Hand-over after the visit to a contract packer.

They build and run their own transfer stations and pay for every repair. They need a pneumatic slide table: an air-driven table on a guide, which pushes tooling out and back. We expect to sell 1,500 a year.

**Duty**
- Stroke 75 mm, with at least 20 mm of adjustment at each end.
- 491 N outward piston thrust at 0.5 MPa, before friction. Filtered air, 0.15 to 0.7 MPa.
- 9 kg load at up to 500 mm/s, stopped without a bang. Its centre sits over the middle of the tooling pattern, up to 40 mm off the load face. The stroke is horizontal, with the base on a deck or a wall.
- 15 cycles a minute, two shifts, in paper dust.

**Room**
- 360 mm long with the table fully out, 110 mm wide, 65 mm from deck to load face, stops included.
- 3.5 kg at most.

**Must fit**
- Deck: three screws in line, 50 and 65 mm apart, M8 from below or M6 from above. Two 6 mm dowels, 65 mm apart, lie 34.5 mm beside that line, level with the last two screws.
- Tooling: six M6 screws in two rows 30 mm apart, at 60 mm pitch, with two 6 mm dowels 60 mm apart on the middle line. Three M8 screws, 26 mm apart, on the front face.
- G1/8 fittings (ISO 228), both on one side. 4 mm round position switches.

**Repairs**
Their fitters want to change seals and stops on the machine, with hand tools, leaving the guide assembled.

**Money and making**
Factory cost should stay under 260 euros. New tooling may add 25 euros a slide over the first year's sales. We are a pneumatics maker with our own machining and grinding. Our grinding wheels can only be dressed to a plain round edge.

The designer's answer:

**What the stop does to the slide**

The load weighs 88 N, but stopping it is the harder case. I estimate the moving parts at 1.6 kg, so 10.6 kg arrives at 0.5 m/s with ½ × 10.6 × 0.5² = 1.3 J. The air keeps pushing during the stop, with 687 N at 0.7 MPa. A rubber bumper that gives 1 mm would see a mean of about 1.3 kN from the moving mass, plus the thrust. Over 12 mm, the mean force is 687 + 1.3/0.012 = 795 N, or about 800 N, and the energy is 9.5 J. I therefore choose bought hydraulic absorbers, M14 × 1.5, with 12 mm stroke and 20 J capacity. Polyurethane bumpers stand 0.5 mm beyond the full stroke as a fallback.

**Getting 491 N under a 65 mm load face**

A cylinder behind the table would need about 166 + 165 + 15 + 75 = 421 mm fully out, against 360 allowed. The table must ride above the cylinder.

A single bore needs 35.4 mm for this thrust. Its next common size is 40 mm. With 8 mm for the walls and 22 mm for the table above, that makes 70 mm. Two 25 mm bores, 36 mm apart, give 982 mm² and 491 N in a body only 33 mm high. The load face comes to 55 mm. The 12 mm rods reduce the return thrust to 378 N.

**A table that is its own rail**

Plain slides would wear loose at this duty, so the table runs on balls. On a wall, the load's centre is 55 mm from the ball line. With a 12 mm miniature rail, whose rows are about 12 mm apart, each row would carry 88 × 55/12 = 403 N. I grind the raceways into the table's own walls, 40 mm apart, which brings this to 121 N and saves a separate rail.

The table straddles a 67 mm guide block fixed to the body. Each side has 14 loaded 5 mm balls, and the rest return through drilled holes and moulded end covers. The block stands near the front, so that the 165.5 mm table covers all loaded balls at both ends of travel.

The front absorber acts 47 mm to one side: 795 N × 47 mm = 37 N m. At any place along the block only one of the two rows is squeezed by this, so the outermost balls take 37,400 × 32.8/5,780 = 212 N. The thrust also runs 27 mm below the absorber, which adds 687 × 27 × 32.8/11,560 = 53 N up or down.

A gothic raceway is usually ground with a shaped wheel. Ours have round edges, so each raceway is ground as four arcs. Two narrow flanks bear on the ball, while root and lips stand clear. Selecting the ball grade sets the preload. Table and block are hardened 420 stainless.

**Where the absorbers fit**

An absorber on each flank would make the slide 84 + 2 × 16 = 116 mm wide, over the 110 allowed. Only the front one stands on a flank. The rear one sits behind the table's wall and meets its end face.

A stop lug milled with the table would need much wider stainless bar, most of it cut away. A 40 mm hardened C45 block, screwed and pinned to the table, costs less material and can be replaced. Its screw recesses leave 5.75 mm behind the struck face. A 32 mm block would leave 1.75 mm. Taken as a 10 mm wide strip across the 13.5 mm recess, that would be bent by 795 N to about 530 MPa, against about 50 MPa now.

The front bracket is 6061 aluminium on two M8 screws. At 18 N m each clamps with about 18/(0.2 × 0.008) = 11 kN and holds 1.7 kN by friction at 0.15. The stop's push and tilt put about 1.7 kN on the upper screw, which alone would have no margin. A 4 mm spring pin beside it therefore shares this load, and the bracket is 21 mm long to make room for it. Even if the pin took all of it, it would press on its 6 mm deep hole in the body with 1,700/(4 × 6) = 71 MPa, under half the yield strength of 6063-T6. A knee on the bracket also bears on the body's top and takes part of the tilt.

**Two rods that must not fight the guide**

Rods fixed rigidly to the table would bind on any error of parallelism. Each ends in a spool with 0.5 mm play to either side and 0.2 mm along its axis. The end plate has slots open toward the base and drops over both spools.

The thrust acts 29 mm below the plate's two M6 screws. Prying about the plate's top edge puts 687 × 37.2/8.2/2 = 1.6 kN on each. At 7 N m they are clamped to about 5.8 kN.

**Air, seals and switches**

Both G1/8 ports open on one flank. Drillings across the web feed the second bore and are closed with pressed balls. The pistons enter from the rear, past the rear air holes, so a ramped undercut there keeps the seals off sharp edges. No piston seal passes the front holes.

There is no wiring in the slide, and no hose moves with the table. Two grooves on the other flank take the switches, and a ring magnet on the nearer piston works them. The machine supplies the valve, throttles and dump valve.

**What 1,500 a year pays for**

The body is a 6063-T6 extrusion, which brings both bores, the switch grooves and the base channels nearly to shape. Milling these from solid would spend machine time on every piece. A die-casting tool would, I judge, take too much of the 37,500 euro tooling budget. Steel would make the body about 2.0 kg instead of 0.7 kg and push the slide over its mass limit.

The remaining tooling money goes into small moulds: acetal guide covers, return guides and head caps, polyurethane bumpers, and rubber scraper lips. Rods, pistons and spools are turned from bar. Table, guide block, end plate, stop block and brackets are milled. Balls, seals, rings, magnet, pins and screws are bought.

**Putting it together and opening it again**

Pistons go in from the rear, then rod covers from the front and head caps from the rear, with retaining rings to hold the covers and caps. In a jig, the table slides over the guide block and the loaded balls are then fed in from the rear. The guide is then closed, pinned and screwed to the body with the table in place. End plate, pins, stop block, brackets and absorbers follow.

An absorber unscrews after its nut is loosened. For seals, the end plate, spools and rear bracket come off, and the front bracket's upper screw is backed out, because its tip just reaches into a bore mouth. The balls have no retainer, and with these parts off the table could run off them to the rear. On a wall it would drop with its tooling. A spring pin in the body's top therefore stands 2 mm behind the stop block's full home position and overlaps it by 3 mm in height. In front, the stop block meets the absorber or its bracket. The loaded balls thus stay covered as long as the stop block, this pin and the front bracket are on.

**Check against the brief**

- Stroke and adjustment: met, 75 mm, and 25.5 mm at each end against 20 mm asked.
- Thrust: met, 491 N before friction. Smooth travel at 0.15 MPa is to be tested.
- 9 kg at 500 mm/s: missed for now. The absorbers have the energy capacity for a single stop, 9.5 J of 20 J, but guide and stops are unproven. Until tests show more, I allow an estimated 0.48 J of kinetic energy, which means 0.3 m/s with 9 kg. Even at 0.3 m/s the front stop takes 687 + 0.48/0.012 = 727 N, so its bracket and stop block are sized for 795 N, the mean at full speed. The absorber's maker must still give its peak force, with which both parts are to be checked again, and its hourly limit, since 15 stops a minute bring 8.6 kJ an hour. For 0.5 m/s, guide and stops must pass an endurance test with 9 kg at 0.7 MPa.
- Duty and dust: to be tested. Scrapers wipe the raceways, but the gap under the table is open. Hardened 420 is softer than bearing steel, so raceway life is a risk. Before release it must be worked out from the stop and load forces at 15 cycles a minute over two shifts. If dust gets through the gap, the table needs side wipers, which aren't in the model yet.
- Length: met, 322.5 mm of 360 mm, with the table out and the rear absorber backed out to full stroke.
- Width and height: met, 100 of 110 mm and 55 of 65 mm.
- Mass: met by estimate, 3.1 kg of 3.5 kg.
- Deck, tooling, port and switch fits: met, drawn to the brief's threads and pitches, with 4.4 mm grooves for the 4 mm switches. M6 deck screws go in through holes in the table at its full home position. Tooling screws must not pass through the 8 mm roof, because the guide is 0.5 mm below.
- Repairs: met for absorbers. Seals to be tested: the job needs about 140 mm free behind the slide, and the stop block, the pin behind it and the front bracket must stay on.
- Cost and tooling: not costed. The extrusion, small moulds and separate stop block serve them, but quotes must show 260 euros a slide and 37,500 euros of tooling to be kept.

One more weak spot remains. The gaps at the stops and end plate can pinch fingers. The packer builds the station, so its guard must cover them. The packer has yet to be asked to confirm this, and instructions that say so must be written and packed with each slide.

design.py (build123d, millimetres) builds the pieces and their assembly, and ends with product, the parts list, where each made piece names the folder of its shop programs. Its other words: bodies: what moves as one, the first standing still; joins: how the copies of a body hold; joints: a tree, each at 0 in the pose drawn; after: joints that move first; flexible: thin and springy; stops: copies that meet at the end of a range; followers: pushed along until they touch; order: each copy with the way it comes from, and how far; show: about six seconds of the product at work; stands: false if it is held, hung or bolted down; mounted: what a wall, door or bench holds; carries: the load of its use; yearly: how many are made in a year; spec: the ratings, loads, sizes and flows of such a product; drives: what moves each axis; tools: tool points with their payload. Part 1 of 2:

FILE: design.py
"""Air slide table: twin 25 mm bores, 75 mm stroke, recirculating ball guide, a shock absorber at each end.

It lies on its switch flank: x runs along the stroke, y from the base to the table, z across the bores.
"""
import math
from dataclasses import dataclass

from build123d import *


# Stroke and drive
STROKE = 75
OUT = 19.5
OVERTRAVEL = 0.5  # left at each end before the built-in bumpers touch
BORE_D, BORE_Y, BORE_PITCH = 25, 17, 36
ROD_D = 12
RATED_MPA, PEAK_MPA = 0.5, 0.7
EDGE = 0.3  # broken edges
LEAD = 0.5  # lead-in chamfers
SEAL_RAMP = 30  # degrees, where seals enter the bores and slide onto the rods

# Body
BODY_L, BODY_H, BODY_W = 166, 33, 84
FLANK = BODY_W / 2
BASE_CHAMFER, TOP_CHAMFER = 2, 3
RIB_W, PAD_W, RELIEF_DEPTH, RELIEF_SLOPE = 17, 13, 2, 2.5  # the base stands on a middle rib and two pads
PROFILE_R = 0.5
SWITCH_D, SWITCH_MOUTH, SWITCH_SINK, SWITCH_PITCH = 4.4, 3.2, 2.8, 15  # grooves for 4 mm round switches
PORT_X = (31, 131)
CROSS_X = (31, 129.6)  # air crosses the web clear of the holes in it
MOUNT_X = (22, 72, 137)
DOWEL_D, DOWEL_DEPTH, DOWEL_SLOT, DOWEL_Z = 6, 5, 7, 34.5  # 6 H9 hole and slot for ISO 8734 dowels
PLUG_D, PLUG_SINK = 5.5, 4  # balls, pressed in with sealant, close the cross drillings

# Closures of the bores
MOUTH_D = 26
RING_D, RING_T, RING_GROOVE_W = 27.2, 1.2, 1.3  # DIN 472, 26 x 1.2
SLIP = 0.1  # turned closures are this much under their bores
SEAT_PLAY = 0.25  # end play that lets a ring into its groove; the air holds each closure out against its ring
FLANGE_L = 2.5
RAMP_L = (MOUTH_D - BORE_D) / 2 / math.tan(math.radians(SEAL_RAMP))
ORING_BORE, ORING_CORD, ORING_GROOVE_W = 22.5, 1.5, 2
CAP_X, CAP_L, CAP_ORING, CAP_CORE_D, CAP_FLOOR, CAP_PLAY = 18, 10, 7, 19, 3, 0.2
# The pistons go in from the rear: an undercut with a ramp at each side keeps their seals off the edges of the air holes there.
UNDERCUT_D, UNDERCUT_W = 26.2, 5.5
UNDERCUT_X = [PORT_X[0] + s * UNDERCUT_W / 2 for s in (-1, 1)]
# The front closures sit deep: the rods' flats never reach the seals, and the front bracket's threads run out where there is no pressure.
COVER_X, COVER_L, COVER_ORING, COVER_NOSE_D, COVER_NOSE_L = 130, 13, 6.5, 21, 3
ROD_SEAL_D, ROD_SEAL_L, ROD_SEAL_ROOM = 17, 3.6, 4
SUPPORT_X, SUPPORT_L, SUPPORT_BORE = COVER_X + COVER_L, 2.5, 12.4
RING_X = (CAP_X - RING_T, SUPPORT_X + SUPPORT_L)
REAR_MOUTH = (RING_X[0], CAP_X + FLANGE_L + SEAT_PLAY)  # depths of the ring groove and of the seat
FRONT_MOUTH = (BODY_L - RING_X[1] - RING_T, BODY_L - SUPPORT_X + FLANGE_L + SEAT_PLAY)

# Ball guide
BALL_D, BALL_PITCH = 5, 5.04  # each guide is gauged, and takes the grade of ball (steps of 0.002, to 0.01 either way) that gives its preload
RACE_Y, RACE_Z = 40, 20  # the line of the loaded balls
RACE_CONTACT, RACE_PRELOAD = 45, 0.001  # four-point contact: each flank presses so far into the ball, at that angle
# With no wheel dressed to a gothic arch, the arch is ground arc by arc: two narrow flanks bear, root and lips stand clear of the ball
RACE_FLANK, RACE_LIP_EASE, RACE_ROOT_D = 20, 5, 4  # degrees that a flank spans and that a lip leans back; the root's diameter
RACE_GAP = 1  # from the ball line to the block's flank and to the table's wall
TURN_R, WAY_D, RACE_ENTRY_D = 4, 5.4, 5.6
TABLE_ENTRY_D = 6.2  # the table's raceways open in ramps for balls and scrapers
TURN_Z, RETURN_Z = RACE_Z - TURN_R, RACE_Z - 2 * TURN_R
LOADED_BALLS, RETURNING_BALLS, TURN_ANGLES = 14, 13, (68, 149)
GUIDE_X, GUIDE_L, GUIDE_H, GUIDE_SCREW_PITCH = 121.5, 67, 13.5, 27.5
GUIDE_W = 2 * (RACE_Z - RACE_GAP)
GUIDE_FOOT = BODY_H - RACE_Y
GUIDE_TOP = GUIDE_FOOT + GUIDE_H
GUIDE_PINS = ((-22, -6), (22, 6))  # (x, z) from the block's middle: far apart, they keep it parallel to the bores
PIN_D, PIN_L = 4, 12  # ISO 8752 spring pins
END_COVER_T, END_COVER_H, END_COVER_W, END_COVER_WALL = 8, 12.6, 40, 1.6
CORING_PITCH, CORING_L, CORING_W, CORING_DEPTH = (8.4, 29.6), 7.6, 1.6, 4.2
SCOOP_R = 2.2  # the tongue that lifts the balls out of the table's groove
RETURN_GUIDE_R, RETURN_GUIDE_L, RETURN_GUIDE_GRIP = 2.5, 9, 0.06  # its seat in the cover is so much shorter and narrower
PEG_D, PEG_L = 3, 2  # two pegs line a cover's turns up with the block's raceways
SCRAPER_T, SCRAPER_W, SCRAPER_PLATE_T, SCRAPER_PLATE_W = 1.5, 41.6, 0.5, 39.6
WIPER_T, WIPER_LAND, WIPER_BITE = 0.9, 0.3, 0.1  # the flaps that wipe the raceways taper to a thin lip
COVER_SCREW_L, COVER_SCREW_HOLE, COVER_SCREW_ROOM = 12, 3.2, 6.6
DRAFT = 1

# Table
TABLE_L, TABLE_W, TABLE_TOP, TABLE_UNDER = 165.5, 70, 55, 34.5
TABLE_TOP_CHAMFER, TABLE_UNDER_CHAMFER = 3, 2.5
CHANNEL_W, CHANNEL_ROOF, CHANNEL_R = 2 * (RACE_Z + RACE_GAP), 47, 1
HOME_GAP = 1  # between body and end plate
TABLE_HOME = BODY_L + HOME_GAP - TABLE_L
TABLE_X = TABLE_HOME + OUT
WORK_PITCH, WORK_ROWS = 60, 30  # workpiece threads
WORK_X = [TABLE_L - 15 - k * WORK_PITCH for k in range(3)]

# End plate and floating bushings
PLATE_X, PLATE_T, PLATE_W, PLATE_FOOT, PLATE_TOP, PLATE_CHAMFER = TABLE_X + TABLE_L, 15, 69, 4.5, 54.5, 2
SLOT_W, RECESS_W, PLATE_WEB = 13, 20, 8.5
PLATE_SCREW_Y, PLATE_SCREW_Z, TOOL_Y, TOOL_PITCH = 46, 27, 33.5, 26
END_BUMPER_D, END_BUMPER_SINK, BARB_D, BARB_L, BARB_GROOVE_D, BARB_GROOVE_W = 14, 4, 14.8, 1.4, 15, 1.5
END_BUMPER_L = END_BUMPER_SINK + HOME_GAP - OVERTRAVEL
SPOOL_D, SPOOL_FLANGE, SPOOL_NECK_D, SPOOL_NECK_L = 18, 4.5, 12, PLATE_WEB + 0.2
SPOOL_L = 2 * SPOOL_FLANGE + SPOOL_NECK_L
SPOOL_X = PLATE_X - SPOOL_FLANGE
STUD_D, STUD_L, STUD_RELIEF_D, STUD_RELIEF_L = 6, 10, 4.6, 2
SOCKET_AF, SOCKET_DEPTH = 5, 4

# Pistons and rods
BUMPER_D, BUMPER_BORE, BUMPER_T = 21, 10, 3
ROD_X = COVER_X - OVERTRAVEL - BUMPER_T - STROKE + OUT  # the shoulder that the piston bears on
ROD_L, ROD_PLAY = SPOOL_X - ROD_X, 0.05
FLATS_AF, FLATS_L = 10, 6
TAIL_D, TAIL_L, TAIL_RELIEF_D, TAIL_RELIEF_L = 8, 13, 6.3, 2.5
PISTON_D, PISTON_L = 24.8, 20
PISTON_SEAL_AT, PISTON_GROOVE_D, PISTON_GROOVE_W = 8, 18, 2.65
MAGNET_D, MAGNET_BORE, MAGNET_T, MAGNET_PLAY = 24, 17, 4, 0.2
SPIGOT_D, SPIGOT_L = MAGNET_BORE - MAGNET_PLAY, MAGNET_T + MAGNET_PLAY

# Stroke adjusters
ABSORBER_D, ABSORBER_PITCH, ABSORBER_L, ABSORBER_STROKE, ABSORBER_ROD_D = 14, 1.5, 67, 12, 5
FRONT_LINE, REAR_LINE = (44, 47), (43, 25)  # (y, z) of their axes; the nuts' corners stay under the table's top
ABSORBER_NOSE_L, ABSORBER_RIDGES, ABSORBER_ROOT_D, ABSORBER_AF = 3.5, 39, 12.2, 11  # nose and tail are at the thread's root, so that a nut passes
ABSORBER_COUNTERSINK = 0.8
ABSORBER_THREAD_END = ABSORBER_NOSE_L + ABSORBER_RIDGES * ABSORBER_PITCH
ABSORBER_ROD_L = 2 * ABSORBER_STROKE
NUT_AF, NUT_CORNERS_D, NUT_T = 19, 21.2, 6  # the corners are rounded off
STOP_AT, STOP_L, STOP_W, STOP_H = 44, 40, 19, 19  # its middle, from the table's rear end
STOP_SCREW_Y, STOP_SCREW_PITCH = 47.5, 15
STOP_PIN_Y = 41
STOP_Y = TABLE_TOP - STOP_W / 2
BRACKET_FOOT, FRONT_TOP, REAR_TOP = 0.5, 54.5, 53.5
FRONT_X, FRONT_T, FRONT_H, FRONT_DROP, FRONT_CHAMFER, FRONT_KNEE, FRONT_KNEE_R = 144.5, 21, 16, 5.5, 3, BODY_H, 3.25
FRONT_SCREW_AT, FRONT_PIN_AT = 8, 16.5  # from the bracket's rear face
REAR_W, REAR_FOOT_T, REAR_HEAD_T, REAR_STEP, REAR_CHAMFER = 47, 9, 14.5, 31.5, 4.5
REAR_SCREW_Y = (6.5, 26)
GUIDE_SCREW_L, STOP_SCREW_L, FRONT_SCREW_L, M6_SCREW_L = 35, 16, 20, 20
STOP_HEAD_SINK, FRONT_HEAD_SINK, PLATE_HEAD_SINK = 10.5, 8, 6.5
FRONT_TURNS, REAR_TURNS = 2, 7
ADJUST_TURNS = 17  # each absorber takes up to 25 mm off the stroke
FRONT_NOSE = TABLE_HOME + STROKE + STOP_AT + STOP_L / 2 - FRONT_TURNS * ABSORBER_PITCH
REAR_NOSE = TABLE_HOME + REAR_TURNS * ABSORBER_PITCH

SIDES = (1, -1)
BORES_Z = [s * BORE_PITCH / 2 for s in SIDES]
G_EIGHTH = 9.728  # G1/8 to ISO 228
THREADS = {3: (0.5, 2.5), 6: (1, 5), 8: (1.25, 6.8), G_EIGHTH: (0.907, 8.8), ABSORBER_D: (ABSORBER_PITCH, 12.5)}  # pitch, tap drill
DRILL_POINT = 140
UPRIGHT = (Align.CENTER, Align.CENTER, Align.MIN)
FACING = {"+X": (0, 90, 0), "-X": (0, -90, 0), "+Y": (-90, 0, 0), "-Y": (90, 0, 0), "+Z": (0, 0, 0), "-Z": (180, 0, 0)}


@dataclass
class Holes:
    """Like holes in the face that looks toward side. Depths count from that face and leave out the drill's point."""
    name: str
    side: str
    points: list
    d: float
    depth: float
    tapped: float = 0  # how deep the tap's tip goes; d is then the thread's major diameter
    counterbore: tuple = ()  # diameter, depth
    through: bool = False
    flat: bool = False
    mouth: float = EDGE
    far_mouth: float = EDGE  # of a through hole

    @property
    def drill(self):
        return THREADS[self.d][1] if self.tapped else self.d

    @property
    def point(self):
        return 0 if self.flat else self.drill / 2 / math.tan(math.radians(DRILL_POINT / 2))

    def seats(self):
        """Where the heads of screws bear."""
        sink = self.counterbore[1] if self.counterbore else 0
        return [Location(p, FACING[self.side]) * Pos(0, 0, -sink) for p in self.points]

    def threads(self):
        ends = [(Location(p, FACING[self.side]) * Pos(0, 0, -self.tapped)).position for p in self.points]
        return [{"male": False, "d": self.d, "pitch": THREADS[self.d][0], "from": list(p), "to": list(e)} for p, e in zip(self.points, ends)]


def thread_for(d, entered):
    """The depths for a screw that enters so far: full thread to 0.5 beyond it, 2 pitches for the tap's lead, 1.5 for chips."""
    pitch = THREADS[d][0]
    tapped = entered + 0.5 + 2 * pitch
    return {"d": d, "tapped": tapped, "depth": round(tapped + 1.5 * pitch, 1)}


GUIDE_SCREW_X = [k * GUIDE_SCREW_PITCH for k in (-1, 0, 1)]
FRONT_SCREW_Y = (8.5, 25)
REAR_SCREWS = [(y, z) for z in (BORE_PITCH, 0) for y in REAR_SCREW_Y]  # round the upper bore
COVER_SCREWS = [(3, s * 7) for s in SIDES]
COVER_PEGS = [(-y, z) for y, z in COVER_SCREWS]

# Holes of the body
PORTS = Holes("ports", "+Z", [(x, BORE_Y, FLANK) for x in PORT_X], G_EIGHTH, 10.2, tapped=8.8, flat=True, mouth=0.4)  # a bottoming tap leaves the 7.4 of ISO 16030
ORIFICES = Holes("orifices", "+Z", PORTS.points, 2, 12.5)
CROSS_WAYS = Holes("cross drillings", "-Z", [(x, BORE_Y, -FLANK) for x in CROSS_X], 5, 48.5, counterbore=(PLUG_D - 0.03, 5.2))
MOUNTS = Holes("mounting threads", "-Y", [(x, 0, 0) for x in MOUNT_X], 8, BODY_H, tapped=13, through=True)
MOUNT_SEATS = Holes("seats for M6 through bolts", "+Y", [(x, BODY_H, 0) for x in MOUNT_X], 11, 6.5, flat=True)
GUIDE_BOLTS = Holes("guide screw holes", "-Y", [(GUIDE_X + x, 0, 0) for x in GUIDE_SCREW_X], 8.4, BODY_H, counterbore=(14, 8.5), through=True)
BODY_PINS = Holes("guide pin holes", "+Y", [(GUIDE_X + x, BODY_H, z) for x, z in GUIDE_PINS], PIN_D, PIN_L / 2)
FRONT_THREADS = Holes("front bracket threads", "+Z", [(FRONT_X + FRONT_SCREW_AT, y, FLANK) for y in FRONT_SCREW_Y],
                      **thread_for(8, FRONT_SCREW_L - FRONT_H + FRONT_HEAD_SINK), flat=True)  # they open into the upper bore's mouth, outside its ring
REAR_THREADS = Holes("rear bracket threads", "-X", [(0, y, z) for y, z in REAR_SCREWS], **thread_for(6, M6_SCREW_L - REAR_FOOT_T), flat=True)
FLANK_PIN = Holes("front bracket pin hole", "+Z", [(FRONT_X + FRONT_PIN_AT, FRONT_SCREW_Y[1], FLANK)], PIN_D, PIN_L / 2)
# The keeper pin stands behind the stop block: the table stays on its balls when the end plate and the rear bracket are off.
KEEPER_PIN = Holes("keeper pin hole", "+Y", [(TABLE_HOME + STOP_AT - STOP_L / 2 - 2 * HOME_GAP - PIN_D / 2, BODY_H, TABLE_W / 2 + PIN_D / 2 + 0.8)],
                   PIN_D, PIN_L / 2)
BODY_DOWELS = [(MOUNT_X[2], 0, DOWEL_Z), (MOUNT_X[1], 0, DOWEL_Z)]  # the hole, the slot

# Holes of the table
WORK_THREADS = Holes("workpiece threads", "+Y", [(x, TABLE_TOP, s * WORK_ROWS / 2) for x in WORK_X for s in SIDES], 6,
                     TABLE_TOP - CHANNEL_ROOF, tapped=TABLE_TOP - CHANNEL_ROOF, through=True)
TABLE_ACCESS = Holes("access holes", "+Y", [(x - TABLE_HOME, TABLE_TOP, 0) for x in MOUNT_X], MOUNT_SEATS.d, TABLE_TOP - CHANNEL_ROOF, through=True)
STOP_THREADS = Holes("stop block threads", "+Z", [(STOP_AT + s * STOP_SCREW_PITCH / 2, STOP_SCREW_Y, TABLE_W / 2) for s in SIDES],
                     **thread_for(8, STOP_SCREW_L - STOP_H + STOP_HEAD_SINK))
TABLE_PIN = Holes("stop pin hole", "+Z", [(STOP_AT, STOP_PIN_Y, TABLE_W / 2)], PIN_D, PIN_L / 2)
PLATE_THREADS = Holes("end plate threads", "+X", [(TABLE_L, PLATE_SCREW_Y, s * PLATE_SCREW_Z) for s in SIDES],
                      **thread_for(6, M6_SCREW_L - PLATE_T + PLATE_HEAD_SINK))
TABLE_DOWELS = [(x, TABLE_TOP, 0) for x in WORK_X[:2]]

# Holes of the guide block
GUIDE_THREADS = Holes("guide screw threads", "-Y", [(x, GUIDE_FOOT, 0) for x in GUIDE_SCREW_X], 8, GUIDE_H, tapped=GUIDE_H, through=True)
GUIDE_ACCESS = Holes("access hole", "-Y", [(MOUNT_X[2] - GUIDE_X, GUIDE_FOOT, 0)], MOUNT_SEATS.d, GUIDE_H, through=True)
BLOCK_PINS = Holes("pin holes", "-Y", [(x, GUIDE_FOOT, z) for x, z in GUIDE_PINS], PIN_D, PIN_L / 2 + 1)
RETURN_WAYS = [Holes("return holes", side, [(e * GUIDE_L / 2, 0, s * RETURN_Z) for s in SIDES], WAY_D, GUIDE_L / 2 + 1) for e, side in zip(SIDES, ("+X", "-X"))]
COVER_THREADS = [Holes("cover threads", side, [(e * GUIDE_L / 2, y, z) for y, z in COVER_SCREWS], 3, 6.5, tapped=5) for e, side in zip(SIDES, ("+X", "-X"))]
PEG_HOLES = [Holes("peg holes", side, [(e * GUIDE_L / 2, y, z) for y, z in COVER_PEGS], PEG_D, PEG_L + 1) for e, side in zip(SIDES, ("+X", "-X"))]

# Holes of the end plate
PLATE_BOLTS = Holes("screw holes", "+X", [(PLATE_T, PLATE_SCREW_Y, s * PLATE_SCREW_Z) for s in SIDES], 6.6, PLATE_T, counterbore=(11, PLATE_HEAD_SINK), through=True)
TOOL_THREADS = Holes("tooling threads", "+X", [(PLATE_T, TOOL_Y, k * TOOL_PITCH) for k in (-1, 0, 1)], 8, PLATE_T, tapped=PLATE_T, through=True)
BUMPER_SEAT = Holes("bumper seat", "-X", [(0, BORE_Y, 0)], END_BUMPER_D, END_BUMPER_SINK, flat=True)

# Holes of the adjusters
STOP_BOLTS = Holes("screw holes", "+Z", [(s * STOP_SCREW_PITCH / 2, STOP_SCREW_Y - STOP_Y, STOP_H) for s in SIDES], 8.4, STOP_H,
                   counterbore=(13.5, STOP_HEAD_SINK), through=True, far_mouth=0)
STOP_PIN = Holes("pin hole", "-Z", [(0, STOP_PIN_Y - STOP_Y, 0)], PIN_D, PIN_L / 2 + 1)
FRONT_PIN = Holes("pin hole", "-Z", [(FRONT_PIN_AT, FRONT_SCREW_Y[1], 0)], PIN_D, PIN_L / 2 + 1)
FRONT_BOLTS = Holes("screw holes", "+Z", [(FRONT_SCREW_AT, y, FRONT_H) for y in FRONT_SCREW_Y], 8.2, FRONT_H,
                    counterbore=(14, FRONT_HEAD_SINK), through=True, mouth=0.2, far_mouth=0)
FRONT_SEAT = Holes("absorber thread", "+X", [(FRONT_T, FRONT_LINE[0], FRONT_LINE[1] - FLANK)], ABSORBER_D, FRONT_T,
                   tapped=FRONT_T, through=True, mouth=LEAD, far_mouth=ABSORBER_COUNTERSINK)
REAR_BOLTS = Holes("screw holes", "-X", [(-REAR_FOOT_T, y, z) for y, z in REAR_SCREWS], 6.6, REAR_FOOT_T, through=True)
REAR_SEAT = Holes("absorber thread", "-X", [(-REAR_HEAD_T, *REAR_LINE)], ABSORBER_D, REAR_HEAD_T,
                  tapped=REAR_HEAD_T, through=True, mouth=LEAD, far_mouth=ABSORBER_COUNTERSINK)

# Holes of the turned pieces
ROD_THREAD = Holes("bushing thread", "+Z", [(0, 0, ROD_L)], **thread_for(STUD_D, STUD_L))
PISTON_THREAD = Holes("rod thread", "+Z", [(0, 0, PISTON_L)], TAIL_D, 17, tapped=15)
SOCKET_PILOT = Holes("socket pilot", "+Z", [(0, 0, SPOOL_L)], SOCKET_AF + 0.2, SOCKET_DEPTH + 1.5, mouth=LEAD)


def turned(*profile):
    """The solid of a profile of (radius, z) about the z axis."""
    with BuildPart() as solid:
        with BuildSketch(Plane.XZ):
            Polygon(*dict.fromkeys(profile), align=None)
        revolve(axis=Axis.Z)
    return solid.part


def drill(*patterns):
    """Cuts patterns of holes into the part that is being built."""
    for h in patterns:
        steps = [h.counterbore] if h.counterbore else []
        steps += [(h.d, h.tapped)] if h.tapped else []
        steps += [(h.drill, h.depth)] if h.depth > h.tapped else []
        profile, top = [(0, 0), (steps[0][0] / 2 + h.mouth, 0)], h.mouth
        for d, depth in steps:
            profile += [(d / 2, -top), (d / 2, -depth)]
            top = depth
        if h.through:
            profile[-1:] = [(d / 2, h.far_mouth - h.depth), (d / 2 + h.far_mouth, -h.depth)]
        hole = turned(*profile, (0, -h.depth - (0 if h.through else h.point)))
        with Locations(*[Location(p, FACING[h.side]) for p in h.points]):
            add(hole, mode=Mode.SUBTRACT)


def groove(d, z0, z1):
    """Turns the part that is being built down to d between two heights."""
    add(turned((d / 2, z0), (MOUTH_D, z0), (MOUTH_D, z1), (d / 2, z1)), mode=Mode.SUBTRACT)


def dowel_seats(side, hole, slot):
    """Cuts a locating hole and a slot along x, both chamfered, into the part that is being built."""
    with BuildPart() as seat:
        with BuildSketch():
            SlotOverall(DOWEL_SLOT + 2 * LEAD, DOWEL_D + 2 * LEAD)
        extrude(amount=-LEAD, taper=45)
        with BuildSketch():
            SlotOverall(DOWEL_SLOT, DOWEL_D)
        extrude(amount=-DOWEL_DEPTH)
    with Locations(Location(slot, FACING[side])):
        add(seat.part, mode=Mode.SUBTRACT)
    drill(Holes("locating hole", side, [hole], DOWEL_D, DOWEL_DEPTH, flat=True, mouth=LEAD))


def mirrored(half):
    """A whole outline in (y, z) from its upper half."""
    return half + [(y, -z) for y, z in reversed(half)]


def race_arcs():
    """The arcs of a raceway's arch as (diameter, depth of centre, height of centre) from the ball line: both lips, the flanks, the root."""
    r = BALL_D / 2 - RACE_PRELOAD
    inner, outer = (math.radians(RACE_CONTACT + s * RACE_FLANK / 2) for s in (-1, 1))
    eased = outer - math.radians(RACE_LIP_EASE)
    lips = [(2 * r, r * (math.cos(outer) - math.cos(eased)), s * r * (math.sin(outer) - math.sin(eased))) for s in SIDES]
    root = r * math.cos(inner) - math.sqrt(RACE_ROOT_D ** 2 / 4 - (r * math.sin(inner)) ** 2)
    return [*lips, (2 * r, 0, 0), (RACE_ROOT_D, root, 0)]


def raceways(y, facing):
    """Section of both raceways at height y; they sink away from the middle plane (facing 1) or toward it (-1)."""
    with BuildSketch(Plane.YZ) as both:
        for d, sunk, across in race_arcs():
            with Locations(*[(y + across, s * (RACE_Z + facing * sunk)) for s in SIDES]):
                Circle(d / 2)
    return both.sketch


def race_entries(ends, y, d, slope):
    """Cuts a cone into each end of both raceways of the part that is being built."""
    entry = turned((0, 0), (d / 2, 0), (0, -d / 2 / math.tan(math.radians(slope))))
    with Locations(*[Location((x, y, s * RACE_Z), (0, turn, 90)) for x, turn in zip(ends, (-90, 90)) for s in SIDES]):
        add(entry, mode=Mode.SUBTRACT)


def body_section(stock=0, bore=BORE_D):
    """The extrusion in (y, z), with stock on its base and top."""
    rib, pad = RIB_W / 2, FLANK - PAD_W
    run_out = stock * RELIEF_SLOPE / RELIEF_DEPTH
    with BuildSketch() as outline:
        Polygon(*mirrored([(BODY_H + stock, FLANK - TOP_CHAMFER - stock), (BODY_H - TOP_CHAMFER, FLANK), (BASE_CHAMFER, FLANK),
                           (-stock, FLANK - BASE_CHAMFER - stock), (-stock, pad + run_out), (RELIEF_DEPTH, pad - RELIEF_SLOPE),
                           (RELIEF_DEPTH, rib + RELIEF_SLOPE), (-stock, rib - run_out)]), align=None)
        with Locations(*[(BORE_Y + s * SWITCH_PITCH / 2, SWITCH_SINK - FLANK) for s in SIDES]):
            Circle(SWITCH_D / 2, mode=Mode.SUBTRACT)
            Rectangle(SWITCH_MOUTH, SWITCH_SINK, align=(Align.CENTER, Align.MAX), mode=Mode.SUBTRACT)
        fillet([v for v in outline.vertices() if math.isclose(abs(v.Y), FLANK) or math.isclose(v.X, RELIEF_DEPTH)], PROFILE_R)
        with Locations(*[(BORE_Y, z) for z in BORES_Z]):
            Circle(bore / 2, mode=Mode.SUBTRACT)
    return outline.sketch


def bore_mouth(ring, seat):
    """The end of a bore: lead-in, ring groove, and a ramp on which the closure seats."""
    r = MOUTH_D / 2
    return turned((0, 0), (r + LEAD, 0), (r, -LEAD), (r, -ring), (RING_D / 2, -ring), (RING_D / 2, -ring - RING_GROOVE_W),
                  (r, -ring - RING_GROOVE_W), (r, -seat), (BORE_D / 2, -seat - RAMP_L), (0, -seat - RAMP_L))


def bore_undercut():
    """It lies under the rear port; depths count from the rear face."""
    near, far = UNDERCUT_X
    run = (UNDERCUT_D - BORE_D + 2 * LEAD) / 2 / math.tan(math.radians(SEAL_RAMP))
    inside, outside = BORE_D / 2 - LEAD, UNDERCUT_D / 2
    return turned((0, run - near), (inside, run - near), (outside, -near), (outside, -far), (inside, -far - run), (0, -far - run))


def make_body():
    with BuildPart() as body:
        with BuildSketch(Plane.YZ):
            add(body_section())
        extrude(amount=BODY_L)
        for x, side, depths in ((0, "-X", REAR_MOUTH), (BODY_L, "+X", FRONT_MOUTH)):
            mouth = bore_mouth(*depths)
            with Locations(*[Location((x, BORE_Y, z), FACING[side]) for z in BORES_Z]):
                add(mouth, mode=Mode.SUBTRACT)
        undercut = bore_undercut()
        with Locations(*[Location((0, BORE_Y, z), FACING["-X"]) for z in BORES_Z]):
            add(undercut, mode=Mode.SUBTRACT)
        drill(PORTS, ORIFICES, CROSS_WAYS, MOUNTS, MOUNT_SEATS, GUIDE_BOLTS, BODY_PINS, FRONT_THREADS, REAR_THREADS, FLANK_PIN, KEEPER_PIN)
        dowel_seats("-Y", *BODY_DOWELS)
    return body.part


def table_section():
    """The table's channel in (y, z), without its raceways."""
    side = TABLE_W / 2
    with BuildSketch() as outline:
        Polygon(*mirrored([(TABLE_TOP, side - TABLE_TOP_CHAMFER), (TABLE_TOP - TABLE_TOP_CHAMFER, side),
                           (TABLE_UNDER + TABLE_UNDER_CHAMFER, side), (TABLE_UNDER, side - TABLE_UNDER_CHAMFER)]), align=None)
        with Locations((CHANNEL_ROOF, 0)):
            RectangleRounded(CHANNEL_ROOF, CHANNEL_W, CHANNEL_R, align=(Align.MAX, Align.CENTER), mode=Mode.SUBTRACT)
    return outline.sketch


def make_table():
    with BuildPart() as table:
        with BuildSketch(Plane.YZ):
            add(table_section())
        extrude(amount=TABLE_L)
        chamfer(end_edges(table), EDGE)
        extrude(raceways(RACE_Y, 1), amount=TABLE_L, mode=Mode.SUBTRACT)
        race_entries((0, TABLE_L), RACE_Y, TABLE_ENTRY_D, SEAL_RAMP)
        drill(WORK_THREADS, TABLE_ACCESS, STOP_THREADS, TABLE_PIN, PLATE_THREADS)
        dowel_seats("+Y", *TABLE_DOWELS)
    return table.part


def make_guide_block():
    with BuildPart() as block:
        with Locations((0, GUIDE_FOOT + GUIDE_H / 2, 0)):
            Box(GUIDE_L, GUIDE_H, GUIDE_W)
        chamfer(block.edges().filter_by(Axis.Y, reverse=True), EDGE)
        extrude(raceways(0, -1), amount=GUIDE_L, both=True, mode=Mode.SUBTRACT)
        race_entries((-GUIDE_L / 2, GUIDE_L / 2), 0, RACE_ENTRY_D, 45)
        drill(GUIDE_THREADS, GUIDE_ACCESS, BLOCK_PINS, *RETURN_WAYS, *COVER_THREADS, *PEG_HOLES)
    return block.part


def turn_pockets():
    """What a guide cover leaves free: the outside of both ball turns, and the seats of the return guides."""
    with BuildPart() as pocket:
        with BuildSketch():
            with BuildLine():
                rise = WAY_D / 2 + TURN_R * math.tan(math.radians(2 * DRAFT))
                Polyline((TURN_R, WAY_D / 2), (0, rise), (0, -rise), (TURN_R, -WAY_D / 2))
                CenterArc((TURN_R, 0), WAY_D / 2, -90, 180)
            make_face()
        revolve(axis=Axis.Y)
        Cylinder(RETURN_GUIDE_R - RETURN_GUIDE_GRIP / 2, RETURN_GUIDE_L - RETURN_GUIDE_GRIP, rotation=(90, 0, 0))
    return [Location((0, 0, s * TURN_Z), (0, 180, 0)) * pocket.part for s in SIDES]


def guide_cover_outside():
    """A guide cover from outside: a drafted block with a scoop at each side, cored beside the turns and behind the pegs."""
    with BuildPart() as outside:
        with BuildSketch(Plane.YZ):
            RectangleRounded(END_COVER_H, END_COVER_W, 1)
        extrude(amount=END_COVER_T, taper=DRAFT)
        with Locations(*[Location((END_COVER_T / 2, 0, s * RACE_Z), (0, 90, 90 - s * 90)) for s in SIDES]):
            Cone(SCOOP_R + END_COVER_T * math.tan(math.radians(DRAFT)), SCOOP_R, END_COVER_T)
        with BuildSketch(Plane.YZ.offset(END_COVER_T)):
            with GridLocations(*CORING_PITCH, 2, 2):
                SlotOverall(CORING_L, CORING_W, rotation=90)
        extrude(amount=-CORING_DEPTH, taper=DRAFT, mode=Mode.SUBTRACT)
        with Locations(*[Location((END_COVER_WALL, y, z), FACING["+X"]) for y, z in COVER_PEGS]):
            Cone(PEG_D / 2, PEG_D / 2 + 0.1, END_COVER_T - END_COVER_WALL, align=UPRIGHT, mode=Mode.SUBTRACT)
    return outside.part


def make_guide_cover():
    screw_z = COVER_SCREWS[0][1]
    boss = COVER_SCREW_HOLE / 2 + END_COVER_WALL
    inner = END_COVER_H / 2 - END_COVER_WALL
    with BuildPart() as cover:
        add(guide_cover_outside())
        add(turn_pockets(), mode=Mode.SUBTRACT)
        with BuildSketch(Plane.YZ):
            RectangleRounded(2 * inner, 2 * (screw_z - boss), 0.8)
        extrude(amount=END_COVER_T - END_COVER_WALL, taper=DRAFT, mode=Mode.SUBTRACT)
        with Locations(*[Location((END_COVER_T / 2, y, z), FACING["+X"]) for y, z in COVER_SCREWS]):
            Cone(COVER_SCREW_HOLE / 2 + 0.1, COVER_SCREW_HOLE / 2, END_COVER_T, mode=Mode.SUBTRACT)
        with Locations(*[Location((0, y, z), FACING["-X"]) for y, z in COVER_PEGS]):
            Cone((PEG_D - SLIP) / 2, PEG_D / 2 - SLIP, PEG_L, align=UPRIGHT)
    return cover.part


def make_return_guide():
    with BuildPart() as guide:
        Cylinder(RETURN_GUIDE_R, RETURN_GUIDE_L, rotation=(90, 0, 180))
        Torus(TURN_R, WAY_D / 2, rotation=(90, 0, 180), mode=Mode.SUBTRACT)
        split(bisect_by=Plane.YZ)
    return guide.part


def make_scraper_plate():
    with BuildPart() as plate:
        with BuildSketch(Plane.YZ):
            RectangleRounded(END_COVER_H, SCRAPER_PLATE_W, 1)
            with Locations(*COVER_SCREWS):
                Circle(COVER_SCREW_HOLE / 2, mode=Mode.SUBTRACT)
        extrude(amount=SCRAPER_PLATE_T)
    return plate.part


def make_scraper_lip():
    """Two thin flaps at its outer face wipe the table's raceways; it leaves the plate bare where the screw heads bear."""
    with BuildPart() as lip:
        with BuildSketch(Plane.YZ):
            RectangleRounded(END_COVER_H, SCRAPER_W, 1)
            with Locations(*[(y + END_COVER_H / 2, z) for y, z in COVER_SCREWS]):
                SlotCenterToCenter(END_COVER_H, COVER_SCREW_ROOM, mode=Mode.SUBTRACT)
        extrude(amount=SCRAPER_T)
        for d, sunk, _ in race_arcs()[-2:]:
            rim = d / 2 + WIPER_BITE
            flap = turned((0, 0), (rim, 0), (rim, -WIPER_LAND), (rim + WIPER_LAND - WIPER_T, -WIPER_T), (0, -WIPER_T))
            with Locations(*[Location((SCRAPER_T, 0, s * (RACE_Z + sunk)), (0, 90, 90 - s * 90)) for s in SIDES]):
                add(flap)
        add(make_scraper_plate(), mode=Mode.SUBTRACT)
    return lip.part


def plate_outline(slot=SLOT_W):
    """The end plate in (y, z), with two slots that are open toward the base."""
    with BuildSketch() as outline:
        with Locations((PLATE_FOOT, 0)):
            Rectangle(PLATE_TOP - PLATE_FOOT, PLATE_W, align=(Align.MIN, Align.CENTER))
        chamfer(outline.vertices(), PLATE_CHAMFER)
        with Locations(*[(0, z) for z in BORES_Z]):
            SlotCenterToCenter(2 * BORE_Y, slot, mode=Mode.SUBTRACT)
    return outline.sketch


def end_edges(part):
    """The outlines of a part's rearmost and foremost faces."""
    faces = part.faces().filter_by(Axis.X).group_by(Axis.X)
    return [edge for face in faces[0] + faces[-1] for edge in face.outer_wire().edges()]


def make_end_plate():
    with BuildPart() as plate:
        with BuildSketch(Plane.YZ):
            add(plate_outline())
        extrude(amount=PLATE_WEB)
        with BuildSketch(Plane.YZ):
            add(plate_outline(RECESS_W))
        extrude(amount=PLATE_T)
        chamfer(end_edges(plate), EDGE)
        drill(PLATE_BOLTS, TOOL_THREADS, BUMPER_SEAT)
        with Locations(Location((END_BUMPER_SINK, BORE_Y, 0), FACING["-X"])):
            Cylinder(BARB_GROOVE_D / 2, BARB_GROOVE_W, align=UPRIGHT, mode=Mode.SUBTRACT)
    return plate.part


def make_end_bumper():
    """A plug whose barb snaps into the groove at the bottom of its seat."""
    shank, barb, shoulder = END_BUMPER_D / 2, BARB_D / 2, END_BUMPER_L - BARB_L
    with BuildPart() as bumper:
        with BuildSketch(Plane.XZ):
            Polygon((0, 0), (shank - 0.05, 0), (shank, shoulder), (barb, shoulder), (barb - 0.02, shoulder + BARB_L / 2),
                    (shank - 0.1, END_BUMPER_L), (0, END_BUMPER_L), align=None)
        revolve(axis=Axis.Z)
    return bumper.part


def stop_outline():
    with BuildSketch() as outline:
        Rectangle(STOP_L, STOP_W)
        chamfer(outline.vertices(), LEAD)
    return outline.sketch


def make_stop_block():
    with BuildPart() as block:
        extrude(stop_outline(), amount=STOP_H)
        chamfer(block.edges().filter_by(Axis.Z, reverse=True), EDGE)
        drill(STOP_BOLTS, STOP_PIN)
    return block.part


def front_outline():
    """The front bracket in (y, z): a foot on the body's flank, and a head whose knee bears on the body's top and keeps it square."""
    with BuildSketch() as outline:
        Polygon((BRACKET_FOOT, 0), (FRONT_KNEE, 0), (FRONT_KNEE, -FRONT_DROP), (FRONT_TOP, -FRONT_DROP), (FRONT_TOP, FRONT_H - FRONT_CHAMFER),
                (FRONT_TOP - FRONT_CHAMFER, FRONT_H), (BRACKET_FOOT, FRONT_H), align=None)
        fillet(outline.vertices().sort_by_distance((FRONT_KNEE, 0))[0], FRONT_KNEE_R)
    return outline.sketch


def make_front_bracket():
    with BuildPart() as bracket:
        with BuildSketch(Plane.YZ):
            add(front_outline())
        extrude(amount=FRONT_T)
        chamfer(end_edges(bracket), EDGE)
        drill(FRONT_SEAT, FRONT_BOLTS, FRONT_PIN)
    return bracket.part


def rear_outline(foot=BRACKET_FOOT):
    """The rear bracket in (y, z), centred on the upper bore."""
    with BuildSketch() as outline:
        with Locations((foot, BORES_Z[0])):
            Rectangle(REAR_TOP - foot, REAR_W, align=(Align.MIN, Align.CENTER))
        chamfer(outline.vertices().group_by(Axis.X)[-1], REAR_CHAMFER)
    return outline.sketch


def make_rear_bracket():
    with BuildPart() as bracket:
        with BuildSketch(Plane.YZ):
            add(rear_outline())
        extrude(amount=-REAR_FOOT_T)
        with BuildSketch(Plane.YZ):
            add(rear_outline(REAR_STEP))
        extrude(amount=-REAR_HEAD_T)
        chamfer(end_edges(bracket), EDGE)
        drill(REAR_SEAT, REAR_BOLTS)
    return bracket.part


def threaded_end(d, length, relief_d, relief_l):
    """A stud below z = 0, with a relief at its shoulder and a chamfer to the thread's root."""
    tip = (d - relief_d) / 2
    return turned((0, 0), (relief_d / 2, 0), (relief_d / 2, -relief_l), (d / 2, -relief_l), (d / 2, tip - length), (relief_d / 2, -length), (0, -length))


def make_rod():
    """The end and both flats run out in ramps, so that the rod seal's lip slides on unharmed."""
    r, flat, run = (ROD_D - ROD_PLAY) / 2, FLATS_AF / 2, 1 / math.tan(math.radians(SEAL_RAMP))
    with BuildPart() as rod:
        add(turned((0, 0), (r, 0), (r, ROD_L - LEAD * run), (r - LEAD, ROD_L), (0, ROD_L)))
        groove(BUMPER_BORE, 0, BUMPER_T)
        add(threaded_end(TAIL_D, TAIL_L, TAIL_RELIEF_D, TAIL_RELIEF_L))
        with BuildSketch(Plane.YZ):
            Polygon((flat, ROD_L), (flat, ROD_L - FLATS_L), (flat + 2, ROD_L - FLATS_L - 2 * run), (flat + 2, ROD_L), align=None)
            mirror(about=Plane.YZ)
        extrude(amount=ROD_D, both=True, mode=Mode.SUBTRACT)
        drill(ROD_THREAD)
    return rod.part


def make_piston():
    with BuildPart() as piston:
        Cylinder(PISTON_D / 2, PISTON_L - SPIGOT_L, align=UPRIGHT)
        chamfer(piston.edges().filter_by(GeomType.CIRCLE), LEAD)
        Cylinder(SPIGOT_D / 2, PISTON_L, align=UPRIGHT)
        chamfer(piston.edges().sort_by(Axis.Z)[-1], EDGE)
        groove(PISTON_GROOVE_D, PISTON_SEAL_AT - PISTON_GROOVE_W / 2, PISTON_SEAL_AT + PISTON_GROOVE_W / 2)
        drill(PISTON_THREAD)
    return piston.part


def make_rod_bumper():
    with BuildPart() as bumper:
        Cone(BUMPER_D / 2, BUMPER_D / 2 - 0.05, BUMPER_T, align=UPRIGHT)
        Hole(BUMPER_BORE / 2)
    return bumper.part


def make_floating_bushing():
    with BuildPart() as bushing:
        Cylinder(SPOOL_D / 2, SPOOL_L, align=UPRIGHT)
        chamfer(bushing.edges().filter_by(GeomType.CIRCLE), LEAD)
        groove(SPOOL_NECK_D, SPOOL_FLANGE, SPOOL_FLANGE + SPOOL_NECK_L)
        add(threaded_end(STUD_D, STUD_L, STUD_RELIEF_D, STUD_RELIEF_L))
        drill(SOCKET_PILOT)
        with BuildSketch(Plane.XY.offset(SPOOL_L)):
            RegularPolygon((SOCKET_AF + SLIP) / 2, 6, major_radius=False)
        extrude(amount=-SOCKET_DEPTH, mode=Mode.SUBTRACT)
    return bushing.part


def make_rod_cover():
    barrel, flange, seat = (BORE_D - SLIP) / 2, (MOUTH_D - SLIP) / 2, COVER_L - FLANGE_L
    with BuildPart() as cover:
        with BuildSketch(Plane.XZ):
            Polygon((ROD_D / 2, LEAD), (ROD_D / 2 + LEAD, 0), (COVER_NOSE_D / 2, 0), (COVER_NOSE_D / 2, COVER_NOSE_L), (barrel - LEAD, COVER_NOSE_L),
                    (barrel, COVER_NOSE_L + LEAD), (barrel, seat - RAMP_L), (flange, seat), (flange, COVER_L), (ROD_SEAL_D / 2 + LEAD, COVER_L),
                    (ROD_SEAL_D / 2, COVER_L - LEAD), (ROD_SEAL_D / 2, COVER_L - ROD_SEAL_ROOM), (ROD_D / 2, COVER_L - ROD_SEAL_ROOM), align=None)
        revolve(axis=Axis.Z)
        groove(ORING_BORE, COVER_ORING - ORING_GROOVE_W / 2, COVER_ORING + ORING_GROOVE_W / 2)
    return cover.part


def make_seal_support():
    with BuildPart() as support:
        Cylinder((MOUTH_D - SLIP) / 2, SUPPORT_L, align=UPRIGHT)
        Hole(SUPPORT_BORE / 2)
        chamfer(support.edges().group_by(Axis.Z)[0], EDGE)
    return support.part


def make_head_cap(grooved=True):
    barrel, flange, lean = (BORE_D - CAP_PLAY) / 2, (MOUTH_D - CAP_PLAY) / 2, 0.06
    with BuildPart() as cap:
        with BuildSketch(Plane.XZ):
            Polygon((0, 0), (flange, 0), (flange - lean / 2, FLANGE_L), (barrel, FLANGE_L + RAMP_L), (barrel - lean, CAP_L - LEAD),
                    (barrel - LEAD, CAP_L), (0, CAP_L), align=None)
        revolve(axis=Axis.Z)
        if grooved:
            groove(ORING_BORE, CAP_ORING - ORING_GROOVE_W / 2, CAP_ORING + ORING_GROOVE_W / 2)
        with BuildPart(mode=Mode.SUBTRACT) as core:
            Cone(CAP_CORE_D / 2, CAP_CORE_D / 2 - 0.25, CAP_L - CAP_FLOOR, align=UPRIGHT)
            fillet(core.edges().sort_by(Axis.Z)[-1], 1.5)
    return cap.part


# Bought parts

def make_piston_seal():
    """A wide foot, and a stem with a round nose that stands 0.5 into the bore."""
    foot, nose = PISTON_GROOVE_D / 2, BORE_D / 2 + 0.5
    with BuildPart() as seal:
        with BuildSketch(Plane.XZ):
            with Locations((foot + 0.5, 0)):
                Rectangle(1, 2.4)
            with Locations(((foot + nose) / 2 + 0.1, 0)):
                SlotOverall(nose - foot - 0.2, 1.5)
        revolve(axis=Axis.Z)
    return seal.part


def make_rod_seal():
    """U section: the heel at z = 0, the lips spread toward the pressure."""
    inner, outer, spread = ROD_D / 2, ROD_SEAL_D / 2, 0.25
    with BuildPart() as seal:
        with BuildSketch(Plane.XZ):
            Polygon((outer, 0), (inner, 0), (inner, -2), (inner - spread, -ROD_SEAL_L), (inner + 0.5, -ROD_SEAL_L), ((inner + outer) / 2, -2.1),
                    (outer - 0.5, -ROD_SEAL_L), (outer + spread, -ROD_SEAL_L), (outer, -2), align=None)
        revolve(axis=Axis.Z)
    return seal.part


def make_o_ring():
    with BuildPart() as ring:
        Torus((ORING_BORE + ORING_CORD) / 2, ORING_CORD / 2)
    return ring.part


def make_magnet():
    with BuildPart() as magnet:
        Cylinder(MAGNET_D / 2, MAGNET_T, align=UPRIGHT)
        Hole(MAGNET_BORE / 2)
    return magnet.part


def make_retaining_ring():
    with BuildPart() as ring:
        with BuildSketch():
            Circle(RING_D / 2)
            with Locations((0, 0.6)):
                Circle(RING_D / 2 - 2.2, mode=Mode.SUBTRACT)
            with Locations((0, RING_D / 2)):
                Rectangle(10, 8, mode=Mode.SUBTRACT)
            with PolarLocations(RING_D / 2 - 2.3, 2, start_angle=64, angular_range=104):
                Circle(2.1)
                Circle(1, mode=Mode.SUBTRACT)
        extrude(amount=RING_T)
    return ring.part


def make_ball(d):
    with BuildPart() as ball:
        Sphere(d / 2)
    return ball.part


def make_spring_pin():
    with BuildPart() as pin:
        Cylinder(PIN_D / 2, PIN_L)
        chamfer(pin.edges().filter_by(GeomType.CIRCLE), EDGE)
        Hole(PIN_D / 2 - 0.8)
        Box(PIN_D, 0.3, PIN_L, align=(Align.MIN, Align.CENTER, Align.CENTER), mode=Mode.SUBTRACT)
    return pin.part


def make_cap_screw(d, length):
    """ISO 4762."""
    head, key = {6: (10, 5), 8: (13, 6)}[d]
    with BuildPart() as screw:
        add(turned((0, -length), (d / 2 - 0.6, -length), (d / 2, 0.6 - length), (d / 2, 0), (head / 2, 0), (head / 2, 0.9 * d), (head / 2 - 0.09 * d, d), (0, d)))
        with BuildSketch(Plane.XY.offset(d)):
            RegularPolygon(key / 2, 6, major_radius=False, rotation=30)
        extrude(amount=-0.55 * d, mode=Mode.SUBTRACT)
        add(turned((0, d), (0.6 * key, d), (0, d - 0.35 * key)), mode=Mode.SUBTRACT)
    return screw.part


def make_cover_screw():
    """ISO 7380, M3."""
    with BuildPart() as screw:
        with BuildSketch(Plane.XZ):
            with BuildLine():
                Polyline((1.2, 1.65), (0, 1.65), (0, -COVER_SCREW_L), (1.15, -COVER_SCREW_L), (1.5, 0.35 - COVER_SCREW_L), (1.5, 0), (2.85, 0), (2.85, 0.25))
                RadiusArc((2.85, 0.25), (1.2, 1.65), -3.5)
            make_face()
        revolve(axis=Axis.Z)
        with BuildSketch(Plane.XY.offset(1.65)):
            RegularPolygon(1, 6, major_radius=False)
        extrude(amount=-1.1, mode=Mode.SUBTRACT)
    return screw.part


def make_absorber():
    """The nose is at z = 0. The adjusting thread is drawn as ridges without their lead."""
    crest, root = ABSORBER_D / 2, ABSORBER_ROOT_D / 2
    ridges = [(r, ABSORBER_NOSE_L + (k + share) * ABSORBER_PITCH) for k in range(ABSORBER_RIDGES) for r, share in ((crest, 0.38), (crest, 0.62), (root, 1))]
    with BuildPart() as absorber:
        add(turned((0, 0), (root - LEAD, 0), (root, LEAD), (root, ABSORBER_NOSE_L), *ridges,
                   (root, ABSORBER_L - 1), (root - 1, ABSORBER_L), (0, ABSORBER_L)))
        with Locations(*[(0, s * (ABSORBER_AF + ABSORBER_D) / 2, ABSORBER_THREAD_END) for s in SIDES]):
            Box(ABSORBER_D, ABSORBER_D, ABSORBER_D, align=UPRIGHT, mode=Mode.SUBTRACT)
        Cylinder(ABSORBER_ROD_D / 2 + 0.02, ABSORBER_ROD_L + 0.5, align=UPRIGHT, mode=Mode.SUBTRACT)
    return absorber.part


def make_absorber_rod():
    with BuildPart() as rod:
        Cylinder(ABSORBER_ROD_D / 2, ABSORBER_ROD_L, align=UPRIGHT)
        chamfer(rod.edges().sort_by(Axis.Z)[0], EDGE)
    return rod.part


def make_lock_nut():
    with BuildPart() as nut:
        with BuildSketch():
            RegularPolygon(NUT_AF / 2, 6, major_radius=False)
            Circle(ABSORBER_D / 2, mode=Mode.SUBTRACT)
        extrude(amount=NUT_T)
        land, corner = NUT_AF / 2 - 0.2, NUT_CORNERS_D / 2
        add(turned((0, 0), (land, 0), (corner, 0.8), (corner, NUT_T - 0.8), (land, NUT_T), (0, NUT_T)), mode=Mode.INTERSECT)
    return nut.part


def at(x, y=0, z=0, side="+Z"):
    """A place, with z counted from the body's middle plane."""
    return Location((x, y, FLANK + z), FACING[side])


def in_bores(x):
    return [at(x, BORE_Y, z, "+X") for z in BORES_Z]


def ball_circuit():
    """(x, z) of one circuit's balls from the block's middle: the loaded row, the returning row, the front turn, the rear turn."""
    rows = [((k - (count - 1) / 2) * BALL_PITCH, z) for count, z in ((LOADED_BALLS, RACE_Z), (RETURNING_BALLS, RETURN_Z)) for k in range(count)]
    return rows + [(e * (GUIDE_L / 2 + TURN_R * math.sin(a)), TURN_Z + TURN_R * math.cos(a)) for e in SIDES for a in map(math.radians, TURN_ANGLES)]

if __name__ == "__main__":
    guide = at(GUIDE_X, RACE_Y)
    guide_ends = [guide * Rot(0, turn, 0) * Pos(GUIDE_L / 2, 0, 0) for turn in (0, 180)]
    scrapers = [end * Pos(END_COVER_T, 0, 0) for end in guide_ends]
    stop = at(TABLE_X + STOP_AT, STOP_Y, TABLE_W / 2)
    guide_cover, return_guide, scraper_plate, scraper_lip = make_guide_cover(), make_return_guide(), make_scraper_plate(), make_scraper_lip()
    rod, piston, rod_bumper, floating_bushing = make_rod(), make_piston(), make_rod_bumper(), make_floating_bushing()
    rod_cover, seal_support, head_cap, retaining_ring = make_rod_cover(), make_seal_support(), make_head_cap(), make_retaining_ring()
    piston_seal, rod_seal, o_ring = make_piston_seal(), make_rod_seal(), make_o_ring()
    ball, plug_ball, spring_pin, cover_screw = make_ball(BALL_D), make_ball(PLUG_D), make_spring_pin(), make_cover_screw()
    guide_screw, stop_screw, front_screw = make_cap_screw(8, GUIDE_SCREW_L), make_cap_screw(8, STOP_SCREW_L), make_cap_screw(8, FRONT_SCREW_L)
    plate_screw = make_cap_screw(6, M6_SCREW_L)
    absorber, absorber_rod, lock_nut = make_absorber(), make_absorber_rod(), make_lock_nut()
    assembly = Compound(children=[
        at(0) * make_body(),  # Body-1
        *[at(x, BORE_Y, PLUG_SINK - FLANK) * plug_ball for x in CROSS_X],  # Plug ball
        *[place * head_cap for place in in_bores(CAP_X)],  # Head cap
        *[place * rod_cover for place in in_bores(COVER_X)],  # Rod cover
        *[place * o_ring for x in (CAP_X + CAP_ORING, COVER_X + COVER_ORING) for place in in_bores(x)],  # O-ring
        *[place * rod_seal for place in in_bores(SUPPORT_X)],  # Rod seal
        *[place * seal_support for place in in_bores(SUPPORT_X)],  # Seal support
        *[place * retaining_ring for x in RING_X for place in in_bores(x)],  # Retaining ring
        guide * make_guide_block(),  # Guide block-1
        *[at(0) * seat * guide_screw for seat in GUIDE_BOLTS.seats()],  # Guide screw
        *[at(0) * seat * spring_pin for seat in BODY_PINS.seats()],  # Spring pin
        *[guide * Pos(x, 0, s * z) * ball for s in SIDES for x, z in ball_circuit()],  # Ball
        *[end * Pos(0, 0, s * TURN_Z) * return_guide for end in guide_ends for s in SIDES],  # Return guide
        *[end * guide_cover for end in guide_ends],  # Guide cover
        *[place * scraper_lip for place in scrapers],  # Scraper lip
        *[place * scraper_plate for place in scrapers],  # Scraper plate
        *[place * Location((SCRAPER_PLATE_T, y, z), FACING["+X"]) * cover_screw for place in scrapers for y, z in COVER_SCREWS],  # Cover screw
        at(TABLE_X) * make_table(),  # Table-1
        at(PLATE_X) * make_end_plate(),  # End plate-1
        *[at(PLATE_X) * seat * plate_screw for seat in PLATE_BOLTS.seats()],  # End plate screw
        at(PLATE_X + END_BUMPER_SINK - END_BUMPER_L, BORE_Y, 0, "+X") * make_end_bumper(),  # End bumper-1
        *[place * floating_bushing for place in in_bores(SPOOL_X)],  # Floating bushing
        *[place * rod for place in in_bores(ROD_X)],  # Rod
        *[place * rod_bumper for place in in_bores(ROD_X)],  # Rod bumper
        *[place * piston for place in in_bores(ROD_X - PISTON_L)],  # Piston
        *[place * piston_seal for place in in_bores(ROD_X - PISTON_L + PISTON_SEAL_AT)],  # Piston seal
        in_bores(ROD_X - SPIGOT_L)[1] * make_magnet(),  # Magnet-1
        stop * make_stop_block(),  # Stop block-1
        stop * STOP_PIN.seats()[0] * spring_pin,  # Spring pin-3
        at(0) * KEEPER_PIN.seats()[0] * spring_pin,  # Spring pin-4
        at(FRONT_X, 0, FLANK) * FRONT_PIN.seats()[0] * spring_pin,  # Spring pin-5
        *[stop * seat * stop_screw for seat in STOP_BOLTS.seats()],  # Stop block screw
        at(FRONT_X, 0, FLANK) * make_front_bracket(),  # Front bracket-1
        *[at(FRONT_X, 0, FLANK) * seat * front_screw for seat in FRONT_BOLTS.seats()],  # Front bracket screw
        at(0) * make_rear_bracket(),  # Rear bracket-1
        *[at(0) * seat * plate_screw for seat in REAR_BOLTS.seats()],  # Rear bracket screw
        at(FRONT_NOSE, *FRONT_LINE, "+X") * absorber,  # Absorber-1
        at(REAR_NOSE, *REAR_LINE, "-X") * Rot(0, 0, 90) * absorber,  # Absorber-2
        at(FRONT_NOSE - ABSORBER_STROKE, *FRONT_LINE, "+X") * absorber_rod,  # Absorber rod-1
        at(TABLE_X, *REAR_LINE, "-X") * absorber_rod,  # Absorber rod-2
        at(FRONT_X + FRONT_T, *FRONT_LINE, "+X") * Rot(0, 0, 20) * lock_nut,  # Lock nut-1
        at(-REAR_HEAD_T, *REAR_LINE, "-X") * lock_nut,  # Lock nut-2
    ])


def copies(name, last=2, first=1):
    return [f"{name}-{k}" for k in range(first, last + 1)]


def put(names, way, travel):
    return {"put": names, "from": way, "travel": travel}


def made(name, material, finish, *tapped, male=None):
    """A made piece with its planned threads; male: diameter and length of a stud below z = 0."""
    threads = [thread for holes in tapped for thread in holes.threads()]
    if male:
        threads.append({"male": True, "d": male[0], "pitch": THREADS[male[0]][0], "from": [0, 0, 0], "to": [0, 0, -male[1]]})
    return {name: {"folder": name.lower().replace(" ", "_"), "material": material, "finish": finish, **({"threads": threads} if threads else {})}}


FRONT, REAR, TOP, BASE, UP, DOWN = [1, 0, 0], [-1, 0, 0], [0, 1, 0], [0, -1, 0], [0, 0, 1], [0, 0, -1]
CIRCUIT = len(ball_circuit())
BALLS = [copies("Ball", (k + 1) * CIRCUIT, k * CIRCUIT + 1) for k in (0, 1)]
IN_ROWS = LOADED_BALLS + RETURNING_BALLS
PISTON_AREA = 2 * math.pi * BORE_D ** 2 / 4
FRONT_AXIS = list(at(FRONT_X + FRONT_T / 2, *FRONT_LINE).position)
REAR_AXIS = list(at(-REAR_HEAD_T / 2, *REAR_LINE).position)
HOME, FULL = -OUT, STROKE - OUT
SET_HOME, SET_FULL = HOME + REAR_TURNS * ABSORBER_PITCH, FULL - FRONT_TURNS * ABSORBER_PITCH
BACKED_OUT = {"front setting": 360 * FRONT_TURNS, "rear setting": 360 * REAR_TURNS}
RELOCKED = {"front lock": -360 * FRONT_TURNS, "rear lock": -360 * REAR_TURNS}
LOOSE = {lock: 60 for lock in RELOCKED}
ABSORBER = "hydraulic shock absorber M14x1.5, stroke 12 mm, 20 J, with return spring"


def piston_set(k):
    magnet = [put(["Magnet-1"], FRONT, 10)] if k == 2 else []
    return {"group": f"piston set {k}", "steps": [
        {"put": [f"Piston-{k}"]}, put([f"Piston seal-{k}"], REAR, 15), *magnet, put([f"Rod bumper-{k}"], FRONT, 10), put([f"Rod-{k}"], FRONT, 25)]}


def bore_steps(k):
    """The piston goes into one bore from the rear, rod first; then both ends are closed."""
    return [
        piston_set(k), put([f"@piston set {k}"], REAR, 190),
        {"group": f"rod cover {k}", "steps": [{"put": [f"Rod cover-{k}"]}, put([f"O-ring-{k + 2}"], REAR, 12), put([f"Rod seal-{k}"], FRONT, 10)]},
        put([f"@rod cover {k}"], FRONT, 60), put([f"Seal support-{k}"], FRONT, 35), put([f"Retaining ring-{k + 2}"], FRONT, 35),
        put([f"Floating bushing-{k}"], FRONT, 20),
        {"group": f"head cap {k}", "steps": [{"put": [f"Head cap-{k}"]}, put([f"O-ring-{k}"], FRONT, 10)]},
        put([f"@head cap {k}"], REAR, 40), put([f"Retaining ring-{k}"], REAR, 30)]


def guide_end_steps(k, way, travel):
    """One end of the guide block. Its cover lies open while the greased balls of two turns go in and the return guides are pressed over them."""
    first, inward = IN_ROWS + (k - 1) * len(TURN_ANGLES), [-v for v in way]
    return [
        {"group": f"turns {k}", "steps": [
            {"put": [f"Guide cover-{k}"]}, *[put([row[first + n] for row in BALLS], inward, 15) for n in range(len(TURN_ANGLES))],
            put(copies("Return guide", 2 * k, 2 * k - 1), inward, 10)]},
        put([f"@turns {k}"], way, travel),
        {"group": f"scraper {k}", "steps": [{"put": [f"Scraper plate-{k}"]}, put([f"Scraper lip-{k}"], way, 5)]},  # the lip is cured on in the mould
        put([f"@scraper {k}"], way, travel), put(copies("Cover screw", 2 * k, 2 * k - 1), way, travel)]


def adjuster_joints(end, k, axis, way, pressed):
    """An absorber screws in its bracket, its nut locks it, and its rod gives way to the table."""
    setting, lock = f"{end} setting", f"{end} lock"
    line, inward = {"at": axis, "axis": way}, 360 * ADJUST_TURNS - BACKED_OUT[setting]
    return [
        {"name": setting, "type": "screw", "on": "body", "moves": f"{end} absorber", **line, "pitch": ABSORBER_PITCH,
         "range": [-inward, BACKED_OUT[setting]], "after": {lock: inward, "stroke": (HOME + FULL) / 2},
         "holds_by": [f"Lock nut-{k}", f"{end.capitalize()} bracket-1"]},
        {"name": lock, "type": "screw", "on": f"{end} absorber", "moves": f"{end} nut", **line, "pitch": ABSORBER_PITCH,
         "range": [RELOCKED[lock], inward], "after": {setting: BACKED_OUT[setting]}},
        {"name": f"{end} damping", "type": "slide", "on": f"{end} absorber", "moves": f"{end} absorber rod", **line,
         "range": [-pressed, ABSORBER_STROKE - pressed]}]


product = {
    "name": "Air slide table, twin 25 mm bores, 75 mm stroke, with shock absorbers",
    "yearly": 1500,  # of this bore and stroke
    "pieces": {
        **made("Body", "aluminium 6063-T6", "anodised aluminium", PORTS, MOUNTS, FRONT_THREADS, REAR_THREADS),
